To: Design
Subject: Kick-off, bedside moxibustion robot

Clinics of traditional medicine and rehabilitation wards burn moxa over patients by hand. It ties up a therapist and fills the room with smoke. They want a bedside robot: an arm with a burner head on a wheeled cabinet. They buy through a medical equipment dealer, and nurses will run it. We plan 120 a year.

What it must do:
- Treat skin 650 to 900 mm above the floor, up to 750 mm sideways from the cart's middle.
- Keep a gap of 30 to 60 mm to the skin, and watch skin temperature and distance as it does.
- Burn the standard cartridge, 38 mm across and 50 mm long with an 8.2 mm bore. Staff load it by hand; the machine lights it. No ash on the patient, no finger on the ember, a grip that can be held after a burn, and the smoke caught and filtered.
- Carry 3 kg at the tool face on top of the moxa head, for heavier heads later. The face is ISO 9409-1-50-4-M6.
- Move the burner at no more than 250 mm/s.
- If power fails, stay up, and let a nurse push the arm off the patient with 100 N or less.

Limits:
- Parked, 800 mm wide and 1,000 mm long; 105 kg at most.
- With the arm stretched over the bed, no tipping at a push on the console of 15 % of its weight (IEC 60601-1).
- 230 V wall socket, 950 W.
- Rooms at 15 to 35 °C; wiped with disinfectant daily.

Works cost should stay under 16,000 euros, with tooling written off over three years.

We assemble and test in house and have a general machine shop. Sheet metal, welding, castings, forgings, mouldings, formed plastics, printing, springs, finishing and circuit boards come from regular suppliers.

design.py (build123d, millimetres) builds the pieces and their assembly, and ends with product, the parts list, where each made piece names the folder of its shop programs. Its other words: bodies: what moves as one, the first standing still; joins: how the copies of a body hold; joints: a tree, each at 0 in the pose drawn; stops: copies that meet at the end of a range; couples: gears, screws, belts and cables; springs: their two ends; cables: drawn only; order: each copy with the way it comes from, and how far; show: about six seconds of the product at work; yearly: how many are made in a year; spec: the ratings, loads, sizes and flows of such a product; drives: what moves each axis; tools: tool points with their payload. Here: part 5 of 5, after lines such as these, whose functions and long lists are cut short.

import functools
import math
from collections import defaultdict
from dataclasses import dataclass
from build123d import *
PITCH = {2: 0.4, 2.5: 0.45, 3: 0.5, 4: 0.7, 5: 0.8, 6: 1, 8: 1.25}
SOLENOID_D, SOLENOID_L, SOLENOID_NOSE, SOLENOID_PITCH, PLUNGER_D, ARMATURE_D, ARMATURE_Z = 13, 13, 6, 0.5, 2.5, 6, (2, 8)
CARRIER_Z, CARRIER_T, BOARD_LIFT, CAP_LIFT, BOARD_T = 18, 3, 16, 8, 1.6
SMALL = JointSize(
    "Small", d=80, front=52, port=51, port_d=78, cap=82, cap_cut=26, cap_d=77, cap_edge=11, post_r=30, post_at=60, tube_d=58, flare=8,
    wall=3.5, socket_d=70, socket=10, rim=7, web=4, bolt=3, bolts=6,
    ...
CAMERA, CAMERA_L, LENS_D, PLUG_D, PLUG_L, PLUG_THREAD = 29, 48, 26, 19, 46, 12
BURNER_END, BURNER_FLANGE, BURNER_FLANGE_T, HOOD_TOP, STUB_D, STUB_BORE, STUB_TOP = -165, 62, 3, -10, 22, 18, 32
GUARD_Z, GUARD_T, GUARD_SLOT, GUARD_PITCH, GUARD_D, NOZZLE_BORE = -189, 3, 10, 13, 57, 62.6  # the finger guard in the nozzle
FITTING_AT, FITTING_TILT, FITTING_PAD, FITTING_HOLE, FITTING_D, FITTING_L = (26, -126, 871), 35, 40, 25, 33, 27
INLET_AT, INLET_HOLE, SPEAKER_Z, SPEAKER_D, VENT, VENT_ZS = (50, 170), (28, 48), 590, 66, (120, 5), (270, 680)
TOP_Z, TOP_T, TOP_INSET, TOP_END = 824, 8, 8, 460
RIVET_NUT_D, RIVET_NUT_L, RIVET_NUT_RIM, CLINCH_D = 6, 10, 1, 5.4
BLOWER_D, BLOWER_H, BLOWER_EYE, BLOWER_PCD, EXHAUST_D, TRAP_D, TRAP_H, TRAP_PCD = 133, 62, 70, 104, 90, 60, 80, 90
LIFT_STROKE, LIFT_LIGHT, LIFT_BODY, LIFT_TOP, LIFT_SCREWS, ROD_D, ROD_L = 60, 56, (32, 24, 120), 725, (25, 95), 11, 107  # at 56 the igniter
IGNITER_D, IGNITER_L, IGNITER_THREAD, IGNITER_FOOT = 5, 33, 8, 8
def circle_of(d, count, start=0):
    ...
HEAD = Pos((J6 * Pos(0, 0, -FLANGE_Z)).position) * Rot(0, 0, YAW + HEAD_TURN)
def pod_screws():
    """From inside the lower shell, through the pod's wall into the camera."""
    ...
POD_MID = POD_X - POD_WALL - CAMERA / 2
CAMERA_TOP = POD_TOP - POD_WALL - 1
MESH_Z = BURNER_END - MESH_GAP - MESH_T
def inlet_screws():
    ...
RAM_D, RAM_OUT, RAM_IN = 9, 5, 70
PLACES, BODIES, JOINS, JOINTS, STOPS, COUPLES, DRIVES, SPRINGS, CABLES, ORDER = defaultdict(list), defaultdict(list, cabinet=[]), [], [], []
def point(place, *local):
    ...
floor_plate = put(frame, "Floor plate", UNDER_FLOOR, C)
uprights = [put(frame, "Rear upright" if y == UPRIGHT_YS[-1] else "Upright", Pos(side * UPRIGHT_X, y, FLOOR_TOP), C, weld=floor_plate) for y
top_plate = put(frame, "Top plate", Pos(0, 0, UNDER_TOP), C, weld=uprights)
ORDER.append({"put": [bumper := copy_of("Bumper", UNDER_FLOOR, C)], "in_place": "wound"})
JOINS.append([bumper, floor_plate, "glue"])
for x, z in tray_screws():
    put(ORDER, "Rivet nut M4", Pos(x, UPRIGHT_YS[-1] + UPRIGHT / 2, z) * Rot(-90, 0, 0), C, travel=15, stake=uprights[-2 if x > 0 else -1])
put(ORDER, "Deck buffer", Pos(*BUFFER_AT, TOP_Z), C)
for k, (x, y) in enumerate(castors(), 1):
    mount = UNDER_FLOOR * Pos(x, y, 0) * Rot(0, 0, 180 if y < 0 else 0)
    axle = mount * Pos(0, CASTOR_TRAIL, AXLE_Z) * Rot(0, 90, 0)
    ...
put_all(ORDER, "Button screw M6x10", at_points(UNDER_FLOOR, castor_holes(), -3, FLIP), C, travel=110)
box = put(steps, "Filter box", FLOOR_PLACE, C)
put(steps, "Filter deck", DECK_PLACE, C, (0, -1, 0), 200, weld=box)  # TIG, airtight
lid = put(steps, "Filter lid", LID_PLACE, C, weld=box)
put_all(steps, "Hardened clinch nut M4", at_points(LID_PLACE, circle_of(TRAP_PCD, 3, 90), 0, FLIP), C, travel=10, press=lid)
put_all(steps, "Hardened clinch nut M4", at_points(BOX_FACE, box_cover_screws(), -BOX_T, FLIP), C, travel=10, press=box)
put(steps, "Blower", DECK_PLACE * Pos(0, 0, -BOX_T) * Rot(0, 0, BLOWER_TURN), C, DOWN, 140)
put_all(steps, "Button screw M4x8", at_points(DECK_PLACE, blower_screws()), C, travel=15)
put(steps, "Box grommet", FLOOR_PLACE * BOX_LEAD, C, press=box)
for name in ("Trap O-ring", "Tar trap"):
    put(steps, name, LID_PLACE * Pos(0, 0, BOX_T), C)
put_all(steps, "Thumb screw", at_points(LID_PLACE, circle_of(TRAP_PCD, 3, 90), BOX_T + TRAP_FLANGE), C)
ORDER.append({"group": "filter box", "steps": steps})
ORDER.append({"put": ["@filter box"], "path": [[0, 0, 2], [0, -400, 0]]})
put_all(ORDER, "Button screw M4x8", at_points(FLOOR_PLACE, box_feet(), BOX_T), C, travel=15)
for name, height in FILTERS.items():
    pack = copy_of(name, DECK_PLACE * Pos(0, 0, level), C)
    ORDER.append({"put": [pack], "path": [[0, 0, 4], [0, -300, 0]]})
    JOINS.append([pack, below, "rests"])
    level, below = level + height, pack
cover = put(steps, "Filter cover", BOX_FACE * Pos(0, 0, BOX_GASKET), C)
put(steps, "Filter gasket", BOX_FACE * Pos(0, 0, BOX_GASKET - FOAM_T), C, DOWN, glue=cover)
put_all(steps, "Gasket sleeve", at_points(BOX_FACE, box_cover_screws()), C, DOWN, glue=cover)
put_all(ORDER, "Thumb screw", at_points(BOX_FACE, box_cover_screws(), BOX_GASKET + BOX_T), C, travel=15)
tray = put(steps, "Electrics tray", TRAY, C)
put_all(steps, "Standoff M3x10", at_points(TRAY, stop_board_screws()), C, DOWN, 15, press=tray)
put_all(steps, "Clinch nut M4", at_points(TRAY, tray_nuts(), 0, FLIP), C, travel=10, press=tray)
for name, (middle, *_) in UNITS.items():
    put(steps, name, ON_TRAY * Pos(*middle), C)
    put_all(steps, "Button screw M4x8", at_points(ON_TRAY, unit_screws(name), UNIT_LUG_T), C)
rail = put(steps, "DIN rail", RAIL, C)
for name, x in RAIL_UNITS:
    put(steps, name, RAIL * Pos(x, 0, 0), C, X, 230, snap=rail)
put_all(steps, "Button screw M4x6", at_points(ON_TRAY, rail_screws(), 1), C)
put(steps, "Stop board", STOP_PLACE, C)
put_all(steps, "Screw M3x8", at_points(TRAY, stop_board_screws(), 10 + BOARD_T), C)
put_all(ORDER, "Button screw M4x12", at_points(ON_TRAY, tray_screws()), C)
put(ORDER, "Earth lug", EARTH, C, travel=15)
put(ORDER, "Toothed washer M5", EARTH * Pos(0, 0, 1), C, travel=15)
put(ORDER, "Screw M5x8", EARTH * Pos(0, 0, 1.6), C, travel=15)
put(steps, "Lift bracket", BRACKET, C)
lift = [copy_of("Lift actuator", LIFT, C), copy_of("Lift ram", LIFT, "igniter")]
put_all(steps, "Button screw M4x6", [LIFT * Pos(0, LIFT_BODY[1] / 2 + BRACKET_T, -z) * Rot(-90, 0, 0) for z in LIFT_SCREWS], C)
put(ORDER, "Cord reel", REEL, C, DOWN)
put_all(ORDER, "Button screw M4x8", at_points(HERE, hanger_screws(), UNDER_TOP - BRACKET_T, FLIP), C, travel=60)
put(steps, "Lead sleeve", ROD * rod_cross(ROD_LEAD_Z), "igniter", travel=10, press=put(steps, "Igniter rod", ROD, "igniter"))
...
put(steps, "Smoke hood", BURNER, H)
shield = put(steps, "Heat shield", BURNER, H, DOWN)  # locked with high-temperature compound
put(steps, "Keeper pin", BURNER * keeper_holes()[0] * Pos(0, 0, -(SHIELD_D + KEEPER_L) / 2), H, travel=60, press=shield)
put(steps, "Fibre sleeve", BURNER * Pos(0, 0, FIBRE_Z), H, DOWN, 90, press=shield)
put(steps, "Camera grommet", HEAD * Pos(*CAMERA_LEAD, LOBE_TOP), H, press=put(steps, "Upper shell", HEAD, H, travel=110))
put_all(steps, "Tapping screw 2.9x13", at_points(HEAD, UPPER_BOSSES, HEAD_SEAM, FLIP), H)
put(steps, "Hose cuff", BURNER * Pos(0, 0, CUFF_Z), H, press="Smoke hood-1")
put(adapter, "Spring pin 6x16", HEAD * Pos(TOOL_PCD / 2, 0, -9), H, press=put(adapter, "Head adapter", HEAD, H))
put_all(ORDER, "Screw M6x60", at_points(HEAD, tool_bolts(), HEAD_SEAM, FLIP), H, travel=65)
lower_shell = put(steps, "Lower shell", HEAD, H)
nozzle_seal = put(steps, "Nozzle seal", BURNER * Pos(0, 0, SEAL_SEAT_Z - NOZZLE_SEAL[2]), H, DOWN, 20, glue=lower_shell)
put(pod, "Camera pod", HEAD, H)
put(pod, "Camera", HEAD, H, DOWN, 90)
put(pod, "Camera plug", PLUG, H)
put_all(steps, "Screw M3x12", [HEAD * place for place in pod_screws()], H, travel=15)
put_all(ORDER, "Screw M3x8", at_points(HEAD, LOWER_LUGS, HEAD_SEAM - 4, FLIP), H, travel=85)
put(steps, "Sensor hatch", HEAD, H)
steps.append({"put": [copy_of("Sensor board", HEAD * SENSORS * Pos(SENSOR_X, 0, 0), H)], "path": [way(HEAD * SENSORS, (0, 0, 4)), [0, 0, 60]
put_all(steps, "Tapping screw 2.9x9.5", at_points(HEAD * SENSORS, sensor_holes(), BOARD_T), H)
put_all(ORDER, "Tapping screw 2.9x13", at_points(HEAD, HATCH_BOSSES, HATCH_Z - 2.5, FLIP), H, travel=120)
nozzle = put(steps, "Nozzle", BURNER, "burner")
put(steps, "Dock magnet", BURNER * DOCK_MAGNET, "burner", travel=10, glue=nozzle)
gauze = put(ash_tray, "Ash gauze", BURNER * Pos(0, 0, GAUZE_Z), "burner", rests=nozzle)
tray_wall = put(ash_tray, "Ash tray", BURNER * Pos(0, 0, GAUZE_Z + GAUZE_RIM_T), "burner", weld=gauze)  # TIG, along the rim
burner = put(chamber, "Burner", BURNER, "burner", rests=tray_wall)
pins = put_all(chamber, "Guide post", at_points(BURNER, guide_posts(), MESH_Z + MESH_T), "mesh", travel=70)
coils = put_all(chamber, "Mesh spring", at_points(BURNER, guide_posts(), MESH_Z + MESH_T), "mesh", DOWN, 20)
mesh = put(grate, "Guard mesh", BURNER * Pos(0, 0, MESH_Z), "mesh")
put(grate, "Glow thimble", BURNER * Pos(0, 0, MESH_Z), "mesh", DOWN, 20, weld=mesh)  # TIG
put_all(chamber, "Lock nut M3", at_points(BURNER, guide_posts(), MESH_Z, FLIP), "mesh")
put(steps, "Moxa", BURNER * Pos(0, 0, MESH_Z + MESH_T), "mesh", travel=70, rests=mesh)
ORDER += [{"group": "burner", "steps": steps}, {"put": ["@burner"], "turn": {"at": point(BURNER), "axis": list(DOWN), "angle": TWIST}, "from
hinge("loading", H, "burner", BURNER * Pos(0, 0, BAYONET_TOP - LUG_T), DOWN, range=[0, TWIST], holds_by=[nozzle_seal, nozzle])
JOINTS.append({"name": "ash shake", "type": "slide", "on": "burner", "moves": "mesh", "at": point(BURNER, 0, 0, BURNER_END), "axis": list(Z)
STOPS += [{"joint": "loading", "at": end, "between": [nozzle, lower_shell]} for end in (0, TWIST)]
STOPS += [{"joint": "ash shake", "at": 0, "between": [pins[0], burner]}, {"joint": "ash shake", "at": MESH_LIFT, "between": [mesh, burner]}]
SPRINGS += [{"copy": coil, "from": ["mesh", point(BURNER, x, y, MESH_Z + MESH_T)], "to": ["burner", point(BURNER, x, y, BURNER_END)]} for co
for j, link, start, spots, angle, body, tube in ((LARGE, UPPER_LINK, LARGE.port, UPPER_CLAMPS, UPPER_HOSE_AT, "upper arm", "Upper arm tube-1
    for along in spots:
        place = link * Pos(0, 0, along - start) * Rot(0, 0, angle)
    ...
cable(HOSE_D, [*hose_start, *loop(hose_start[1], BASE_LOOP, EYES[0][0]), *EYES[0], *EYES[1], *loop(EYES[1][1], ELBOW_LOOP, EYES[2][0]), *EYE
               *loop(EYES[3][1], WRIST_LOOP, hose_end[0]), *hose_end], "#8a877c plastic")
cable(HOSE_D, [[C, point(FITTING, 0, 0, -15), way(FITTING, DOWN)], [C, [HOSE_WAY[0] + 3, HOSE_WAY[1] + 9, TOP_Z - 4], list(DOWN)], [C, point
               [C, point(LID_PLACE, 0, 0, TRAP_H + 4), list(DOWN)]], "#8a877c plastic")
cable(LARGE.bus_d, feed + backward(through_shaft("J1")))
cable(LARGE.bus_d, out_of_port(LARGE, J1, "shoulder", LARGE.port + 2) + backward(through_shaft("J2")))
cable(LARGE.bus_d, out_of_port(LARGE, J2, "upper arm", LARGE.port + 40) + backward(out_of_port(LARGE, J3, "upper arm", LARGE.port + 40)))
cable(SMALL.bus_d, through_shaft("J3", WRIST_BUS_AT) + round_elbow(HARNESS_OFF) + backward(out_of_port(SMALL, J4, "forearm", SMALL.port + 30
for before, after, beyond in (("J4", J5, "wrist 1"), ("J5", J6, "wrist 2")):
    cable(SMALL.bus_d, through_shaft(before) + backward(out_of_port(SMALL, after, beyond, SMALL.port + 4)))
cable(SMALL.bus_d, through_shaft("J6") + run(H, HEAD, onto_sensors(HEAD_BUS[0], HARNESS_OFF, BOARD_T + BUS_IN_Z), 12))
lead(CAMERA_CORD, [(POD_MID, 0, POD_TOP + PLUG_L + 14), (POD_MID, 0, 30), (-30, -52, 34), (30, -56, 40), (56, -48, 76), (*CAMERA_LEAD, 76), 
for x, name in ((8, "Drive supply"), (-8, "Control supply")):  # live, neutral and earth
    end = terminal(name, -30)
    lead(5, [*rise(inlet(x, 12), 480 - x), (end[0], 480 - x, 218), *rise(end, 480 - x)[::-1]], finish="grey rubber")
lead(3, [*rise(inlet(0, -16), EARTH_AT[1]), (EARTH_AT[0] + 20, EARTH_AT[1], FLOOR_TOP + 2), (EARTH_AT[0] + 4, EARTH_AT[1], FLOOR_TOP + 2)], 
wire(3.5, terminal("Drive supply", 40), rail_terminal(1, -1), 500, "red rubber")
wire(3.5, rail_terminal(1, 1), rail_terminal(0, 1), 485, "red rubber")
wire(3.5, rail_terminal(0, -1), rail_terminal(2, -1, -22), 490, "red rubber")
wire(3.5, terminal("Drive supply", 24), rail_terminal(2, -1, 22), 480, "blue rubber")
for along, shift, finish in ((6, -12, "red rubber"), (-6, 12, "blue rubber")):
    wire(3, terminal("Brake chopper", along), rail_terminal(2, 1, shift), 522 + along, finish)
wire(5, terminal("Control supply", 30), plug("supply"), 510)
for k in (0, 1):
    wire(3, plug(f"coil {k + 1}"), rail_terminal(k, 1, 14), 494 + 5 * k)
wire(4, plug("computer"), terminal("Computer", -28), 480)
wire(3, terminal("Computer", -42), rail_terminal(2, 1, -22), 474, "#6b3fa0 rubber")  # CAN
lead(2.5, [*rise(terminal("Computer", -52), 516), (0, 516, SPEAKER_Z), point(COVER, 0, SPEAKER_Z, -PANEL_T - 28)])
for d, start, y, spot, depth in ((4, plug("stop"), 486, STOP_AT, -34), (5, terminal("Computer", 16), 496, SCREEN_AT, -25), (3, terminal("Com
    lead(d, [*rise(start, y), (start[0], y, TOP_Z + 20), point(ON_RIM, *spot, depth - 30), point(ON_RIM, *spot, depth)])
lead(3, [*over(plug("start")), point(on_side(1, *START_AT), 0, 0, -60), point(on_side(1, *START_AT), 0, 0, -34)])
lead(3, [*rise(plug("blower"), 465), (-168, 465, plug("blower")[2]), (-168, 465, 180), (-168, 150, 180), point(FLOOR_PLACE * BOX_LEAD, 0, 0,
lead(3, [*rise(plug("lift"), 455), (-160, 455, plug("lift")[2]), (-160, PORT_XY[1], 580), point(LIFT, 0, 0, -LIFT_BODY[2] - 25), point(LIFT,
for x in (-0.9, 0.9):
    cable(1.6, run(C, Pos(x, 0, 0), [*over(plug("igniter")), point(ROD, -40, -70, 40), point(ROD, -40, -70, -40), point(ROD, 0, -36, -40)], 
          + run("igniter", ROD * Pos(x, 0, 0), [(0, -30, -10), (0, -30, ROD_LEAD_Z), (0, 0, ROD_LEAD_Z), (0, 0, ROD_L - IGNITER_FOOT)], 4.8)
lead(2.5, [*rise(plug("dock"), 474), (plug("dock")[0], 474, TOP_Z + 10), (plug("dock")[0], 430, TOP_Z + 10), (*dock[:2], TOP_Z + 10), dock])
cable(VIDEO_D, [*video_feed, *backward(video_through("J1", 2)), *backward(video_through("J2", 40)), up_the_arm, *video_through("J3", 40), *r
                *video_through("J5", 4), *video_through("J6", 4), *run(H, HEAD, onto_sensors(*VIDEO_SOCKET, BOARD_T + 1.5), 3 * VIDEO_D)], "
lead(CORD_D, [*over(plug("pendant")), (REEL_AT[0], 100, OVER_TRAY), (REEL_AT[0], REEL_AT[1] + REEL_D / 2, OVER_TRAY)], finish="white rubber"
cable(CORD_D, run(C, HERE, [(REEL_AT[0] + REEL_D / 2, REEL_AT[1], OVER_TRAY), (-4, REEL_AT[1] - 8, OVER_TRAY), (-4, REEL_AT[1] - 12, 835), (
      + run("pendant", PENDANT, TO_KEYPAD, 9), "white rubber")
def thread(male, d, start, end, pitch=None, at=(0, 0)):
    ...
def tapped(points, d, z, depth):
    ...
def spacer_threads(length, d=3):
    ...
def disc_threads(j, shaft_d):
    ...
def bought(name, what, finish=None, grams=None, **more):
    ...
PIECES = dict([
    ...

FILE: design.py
    bought("Small wave washer", "nested wave washer 13 x 19, four turns of 0.15, free height 2.9, 80 N at 2.0", "blackened steel", material="spring steel", flexible=True),
    bought("Small circlip", "DIN 471 circlip 13", "blackened steel", material="spring steel", flexible=True),
    bought("Small rotor encoder disc", "capacitive incremental ring encoder 28, 5 V", "black plastic", 3, threads=disc_threads(SMALL, SMALL.tail_d)),
    bought("Small rotor encoder reader", "capacitive incremental ring encoder 28, 5 V", "green plastic", 2),
    bought("Small output encoder disc", "capacitive absolute ring encoder 28, 19 bit, 5 V", "black plastic", 3, threads=disc_threads(SMALL, SMALL.quill_d)),
    bought("Small output encoder reader", "capacitive absolute ring encoder 28, 19 bit, 5 V", "green plastic", 2),
    bought("Small support bush", "polymer flange bearing 9 x 11 x 5", "beige plastic", material="acetal (POM)"),
    bought("Small felt ring", "felt ring 9 x 14 x 3.5", "white plastic", material="felt"),
    bought("Small shaft liner", "nylon tube 6.8 x 0.5, flared at one end", "white plastic", material="PA12"),
    bought("Brake solenoid", "tubular push solenoid 13 x 13, 12 V 1 W, 48 V to pull in", "zinc steel", 11, threads=[thread(True, SOLENOID_NOSE, 0, -CARRIER_T, SOLENOID_PITCH)]),
    bought("Brake plunger", "tubular push solenoid 13 x 13, 12 V 1 W, 48 V to pull in", "steel"),
    bought("Spacer 18", "hexagon spacer M3 x 18, male and female", "brass", threads=spacer_threads(CARRIER_Z)),
    bought("Spacer 16", "hexagon spacer M3 x 16, male and female", "brass", threads=spacer_threads(BOARD_LIFT)),
    bought("Spacer 8", "hexagon spacer M3 x 8, male and female", "brass", threads=spacer_threads(CAP_LIFT)),
    bought("Deck post", "hexagon spacer M4 x 39, male and female", "zinc steel", threads=spacer_threads(POST_L, 4)),
    bought("Screw M3x8", "ISO4762 M3x8"),
    bought("Screw M3x10", "ISO4762 M3x10"),
    bought("Screw M3x12", "ISO4762 M3x12"),
    bought("Screw M3x30", "ISO4762 M3x30"),
    bought("Screw M4x14", "ISO4762 M4x14"),
    bought("Screw M4x20", "ISO4762 M4x20"),
    bought("Screw M4x45", "ISO4762 M4x45"),
    bought("Screw M5x8", "ISO4762 M5x8"),
    bought("Screw M6x60", "ISO4762 M6x60"),
    bought("Screw M8x20", "ISO4762 M8x20"),
    bought("Button screw M4x6", "ISO7380 M4x6"),
    bought("Button screw M4x8", "ISO7380 M4x8"),
    bought("Button screw M4x12", "ISO7380 M4x12"),
    bought("Button screw M6x10", "ISO7380 M6x10"),
    bought("Sunk screw M3x10", "ISO10642 M3x10"),
    bought("Tapping screw 2.9x9.5", "TAPPING 2.9x9.5"),
    bought("Tapping screw 2.9x13", "TAPPING 2.9x13"),
    bought("Tapping screw 4.2x13", "TAPPING 4.2x13"),
    bought("Set screw M2x4", "ISO4026 M2x4"),
    bought("Lock nut M3", "DIN 980 all-metal lock nut M3, stainless", "stainless steel", threads=[thread(False, 3, 0, 3.7)]),
    bought("Spring pin 6x16", "ISO 8752 slotted spring pin 6 x 16", "blackened steel", material="spring steel"),
    bought("Spring pin 4x16", "ISO 8752 slotted spring pin 4 x 16", "blackened steel", material="spring steel"),
    bought("Spring pin 4x6", "ISO 8752 slotted spring pin 4 x 6", "blackened steel", material="spring steel"),
    bought("Keeper pin", "ISO 8752 slotted spring pin 3 x 50, stainless", "stainless steel", material="stainless spring steel 301"),
    bought("Dowel 4x10", "ISO2338 4x10"),
    bought("Clinch nut M4", "CLINCH M4"),
    bought("Hardened clinch nut M4", "CLINCH M4", "stainless steel", material="hardened stainless steel 420"),  # the type for stainless sheet
    bought("Standoff M3x10", "STANDOFF M3x10"),
    bought("Rivet nut M4", "blind rivet nut M4", "zinc steel", threads=[thread(False, 4, RIVET_NUT_RIM, -RIVET_NUT_L)], set=True),
    bought("Deck buffer", "rubber buffer 40 x 60 with M8 stud", "black rubber", 95, threads=[thread(True, 8, 0, -TOP_T)]),
    bought("Bumper", "self-adhesive D profile 10 x 6, EPDM", "grey rubber", material="rubber"),
    bought("Cord reel", "spring cord reel with ratchet, four cores, 1.5 m", "white plastic", 70),
    bought("Gasket sleeve", "spacer sleeve 4.3 x 8 x 4", "stainless steel"),
    bought("Trap O-ring", "O-ring 48 x 2, FKM", "black rubber", material="rubber FKM"),
    bought("Thumb screw", "DIN 464 knurled screw M4x10", "zinc steel", threads=[thread(True, 4, 0, -10)]),
    bought("Hinge pin", "ISO2338 4x24"),
    bought("Door magnet", "MAGNET 10x3"),
    bought("Dock magnet", "samarium-cobalt disc magnet 15 x 3", "#383833 paint", 4.5),
    bought("Dock switch", "reed switch in a case 6 x 6 x 14, closes at 1 mT, 30 V 0.5 A", "black plastic", 3),
    bought("Toothed washer M5", "DIN 6797 toothed lock washer M5", "zinc steel"),
    bought("Plate grommet", "cable grommet 14 mm for 4 mm sheet", "black rubber", material="rubber"),
    bought("Camera grommet", "cable grommet 8 mm with strain relief, for 2.5 mm sheet", "black rubber", material="rubber"),
    bought("Lead sleeve", "silicone sleeve 4 x 1", "white rubber", material="silicone"),
    bought("Earth lug", "ring terminal M5, 1.5 mm2", "brass"),
    bought("Castor plate", "swivel castor 75 mm with total lock brake, 70 kg", "zinc steel", 130),
    bought("Castor fork", "swivel castor 75 mm with total lock brake, 70 kg", "zinc steel", 220),
    bought("Castor wheel", "swivel castor 75 mm with total lock brake, 70 kg", "grey rubber", 110),
    bought("Carbon filter", "activated carbon filter cassette 192 x 142 x 120 with rim seal", "black plastic", 1900),
    bought("Fine filter", "H13 filter cassette 192 x 142 x 70 with rim seal", "white plastic", 420),
    bought("Prefilter", "G4 prefilter cassette 192 x 142 x 25 with rim seal", "grey plastic", 110),
    bought("Blower", "brushless centrifugal blower 133 mm, 24 V 60 W", "black plastic", 780, threads=tapped(circle_of(BLOWER_PCD, 3, 90), 4, 0, -8)),
    bought("Tar trap", "condensate and tar trap for 24 mm hose", "clear", 180),
    bought("Drive supply", "power supply 230 V to 48 V, 750 W, with fan, terminal cover and mounting lugs", "aluminium", 1640),
    bought("Control supply", "power supply 230 V to 24 V, 200 W, with terminal cover and mounting lugs", "aluminium", 660),
    bought("Brake chopper", "shunt regulator for 48 V drives, 25 W, 300 W for seconds, with thermal cut-out", "aluminium", 90),
    bought("Computer", "fanless industrial computer with CAN and GMSL2 camera input, 24 V 25 W", "black paint", 1100),
    bought("DIN rail", "DIN rail 35 x 7.5, 220 long", "zinc steel", 72),
    bought("Contactor", "DC contactor 48 V 20 A with mirror contact, coil 24 V 2 W", "grey plastic", 230),
    bought("Terminal block", "terminal block for DIN rail, 10 way, 24 A, with 12 A electronic fuse", "grey plastic", 110),
    bought("Mains inlet", "IEC C14 mains inlet 230 V 10 A with switch, fuse and line filter", "black plastic", 120, threads=tapped([(x - INLET_AT[0], 0) for x, _ in inlet_screws()], 4, 0, -5)),
    bought("Speaker", "loudspeaker 66 mm, 8 ohm 3 W", "black plastic", 110, threads=tapped(circle_of(SPEAKER_D + 8, 2), 4, 0, -5)),
    bought("Lift actuator", "linear actuator with lead screw, 24 V 6 W, 60 mm stroke, 40 N", "aluminium", 170, threads=[{"male": False, "d": 4, "pitch": PITCH[4], "from": [0, LIFT_BODY[1] / 2, -z], "to": [0, LIFT_BODY[1] / 2 - 5.5, -z]} for z in LIFT_SCREWS]),
    bought("Lift ram", "linear actuator with lead screw, 24 V 6 W, 60 mm stroke, 40 N", "steel", 30, threads=[thread(True, 6, RAM_OUT, RAM_OUT + 8)]),
    bought("Igniter", "ceramic igniter 5 mm with M8 foot, 24 V 60 W, with thermostat and thermal fuse", "white plastic", 8, material="ceramic", threads=[thread(True, IGNITER_THREAD, 0, -IGNITER_FOOT)]),
    bought("Touch screen", "8 inch touch screen, 24 V 8 W", "black plastic", 480),
    bought("Joystick", "two-axis finger joystick for a 22 mm hole, 5 V", "black rubber", 60, threads=[thread(True, 22, 0, -18, 1.5)], material="ABS"),
    bought("Stop button", "emergency stop button for a 22 mm hole, two break contacts, 24 V 2 A", "red plastic", 55, threads=[thread(True, 22, 0, -18, 1.5)]),
    bought("Start button", "push button for a 22 mm hole, 24 V 1 A", "#efe9da plastic", 30, threads=[thread(True, 22, 0, -18, 1.5)]),
    bought("Lock nut M22", "lock nut M22x1.5", "black plastic", 3, threads=[thread(False, 22, 0, -5, 1.5)]),
    bought("Lock nut M25", "lock nut M25x1.5", "grey plastic", 3, threads=[thread(False, FITTING_HOLE, 0, -5, 1.5)]),
    bought("Hose fitting", "bulkhead fitting M25x1.5 with socket and barb for 24 mm corrugated hose", "#7d7a70 plastic", 18, threads=[thread(True, FITTING_HOLE, 0, -14, 1.5)]),
    bought("Box grommet", "cable grommet 8 mm for 1.5 mm sheet", "black rubber", material="rubber"),
    bought("Grommet", "cable grommet 8 mm for 4 mm sheet", "white rubber", material="rubber"),
    bought("Hose cuff", "silicone cuff for 24 mm corrugated hose", "grey rubber", material="silicone"),
    bought("Keypad", "self-adhesive membrane keypad, three keys, 3.3 V", "grey plastic", 3),
    bought("Camera", "8 megapixel GMSL2 camera with lens, 5 V 2 W", "black plastic", 110, threads=[thread(False, PLUG_THREAD, CAMERA_TOP, CAMERA_TOP - 8, 1, (POD_MID, 0)), *[{"male": False, "d": 3, "pitch": PITCH[3], "from": point(p, 0, 0, -7.5), "to": point(p, 0, 0, -13)} for p in pod_screws()]]),
    bought("Camera plug", "M12 cable plug, shielded", "#3c3b38 plastic", 25, threads=[thread(True, PLUG_THREAD, 0, -9, 1)]),
    bought("Fibre sleeve", "ceramic fibre insulating sleeve 52 x 6", "white plastic", 18, material="felt"),
    bought("Ash gauze", "woven wire filter disc 62 x 8.5 with bound rims, aperture 0.25, wire 0.05", "stainless steel", 6, material="stainless steel 304"),
    bought("Nozzle seal", "self-adhesive silicone foam ring 60 x 69 x 3", "grey rubber", material="foam"),
    bought("Moxa", "moxa cartridge 38 x 50, bore 8", "#8c7a52 plastic", 28, prop=True),
])

product = {
    "name": "Moxibustion robot",
    "yearly": 120,
    "pieces": PIECES,

    "bodies": dict(BODIES),
    "joins": JOINS,
    "joints": JOINTS,
    "stops": STOPS,
    "couples": COUPLES,
    "drives": DRIVES,
    "springs": SPRINGS,
    "tools": [{"on": "Tool flange-1", "at": point(HEAD), "payload_kg": 3}],  # on top of the 2 kg head: a 5 kg arm
    # 230 V 10 A: inlet with switch, fuse and filter -> both supplies; earth -> stud on the floor plate.
    # 48 V 15 A: drive supply -> two contactors in series -> terminals with a 12 A electronic fuse and the brake chopper -> the six drive boards in turn -> sensor board.
    #   To J3 the harness has three cores of 0.5 mm2 and three contacts a pole; beyond J3's 7 A fuse one core of 0.75 mm2; the CAN pair runs with them.
    #   The controller keeps the sum of the drives under 570 W, and the wrist under 300 W.
    #   Each drive board: three phases to its stator, a chopped output to its brake solenoid, 5 V and data to its two encoders.
    #   A phase of J1 to J3 (8.3 A, peak 15) is a flat twin lead of 2 x 0.75 mm2 on two 8.5 A contacts; of J4 to J6 (2.1 A, peak 5.4) one such core and contact.
    #   The sensor board, fused at 0.5 A, makes 5 V and 3.3 V for thermal array, range finder and camera.
    # Video: camera -> sensor board -> one unbroken coaxial cable through all six shafts -> the computer's camera input.
    # 24 V 8 A: control supply -> stop board with its 7.5 A fuse -> contactor coils, blower, igniter, lift actuator, computer (screen, joystick, speaker).
    #   The dock switch gates the igniter past the processor: it heats only while the nozzle's magnet stands on the port.
    # Stop loop: the stop button's two contacts hold two relays, each of which feeds one contactor, the second also igniter and lift; the blower runs on.
    #   Start button and pendant (pause, higher, lower) are inputs of the stop board. Pause, hot skin or a gap under 10 mm lift the head before the arm stops.
    "cables": CABLES,
    "order": ORDER,
    "show": [
        {"move": {"J2": -3.8, "J3": -7.3, "J4": -11.1}, "seconds": 0.6},
        {"move": {"igniter lift": LIFT_LIGHT - 0.5}, "seconds": 0.4},
        {"move": {"igniter lift": 0}, "seconds": 0.3},
        {"move": {"J2": 1.8, "J3": 15.9, "J4": 17.7}, "seconds": 0.6},
        {"move": {"J1": 98, "J2": -30.6, "J3": 32.2, "J4": 1.6, "J6": -38}, "seconds": 1.4},
        {"move": {"J2": -36.3, "J3": 20.7, "J4": -15.6}, "seconds": 0.5},
        {"move": {"J2": -34, "J3": 24, "J4": -10}, "seconds": 0.3},
        {"move": {"J2": -36.3, "J3": 20.7, "J4": -15.6}, "seconds": 0.3},
        {"move": {"J1": 115, "J2": -50, "J3": 46.5, "J4": 16.5, "J5": -3, "J6": -44}, "seconds": 0.9},
        {"move": {"J1": 139, "J2": -32, "J3": 16, "J4": -19, "J5": 17, "J6": -30}, "seconds": 1},
    ],
    "spec": {
        "grams": 86000,
        "volts": 230, "watts": 950,
        # Estimated: the moxa gives some 35 W, which warms 6 m3/h of air by under 20 K; the walls are taken with the blower stopped
        "hot": {"Moxa-1": 600, "Glow thimble-1": 500, "Guard mesh-1": 300, "Ash gauze-1": 140, "Ash tray-1": 120, "Burner-1": 140, "Heat shield-1": 120, "Smoke hood-1": 70, "Igniter-1": 700},  # only the moxa's lower face glows
        "flows": [{"of": "air", "in": point(BURNER, GUARD_PITCH, 0, MESH_Z - 3), "out": point(BURNER, 0, 0, STUB_TOP - 2)}],  # from the gauze, through which the air comes in
    },
}
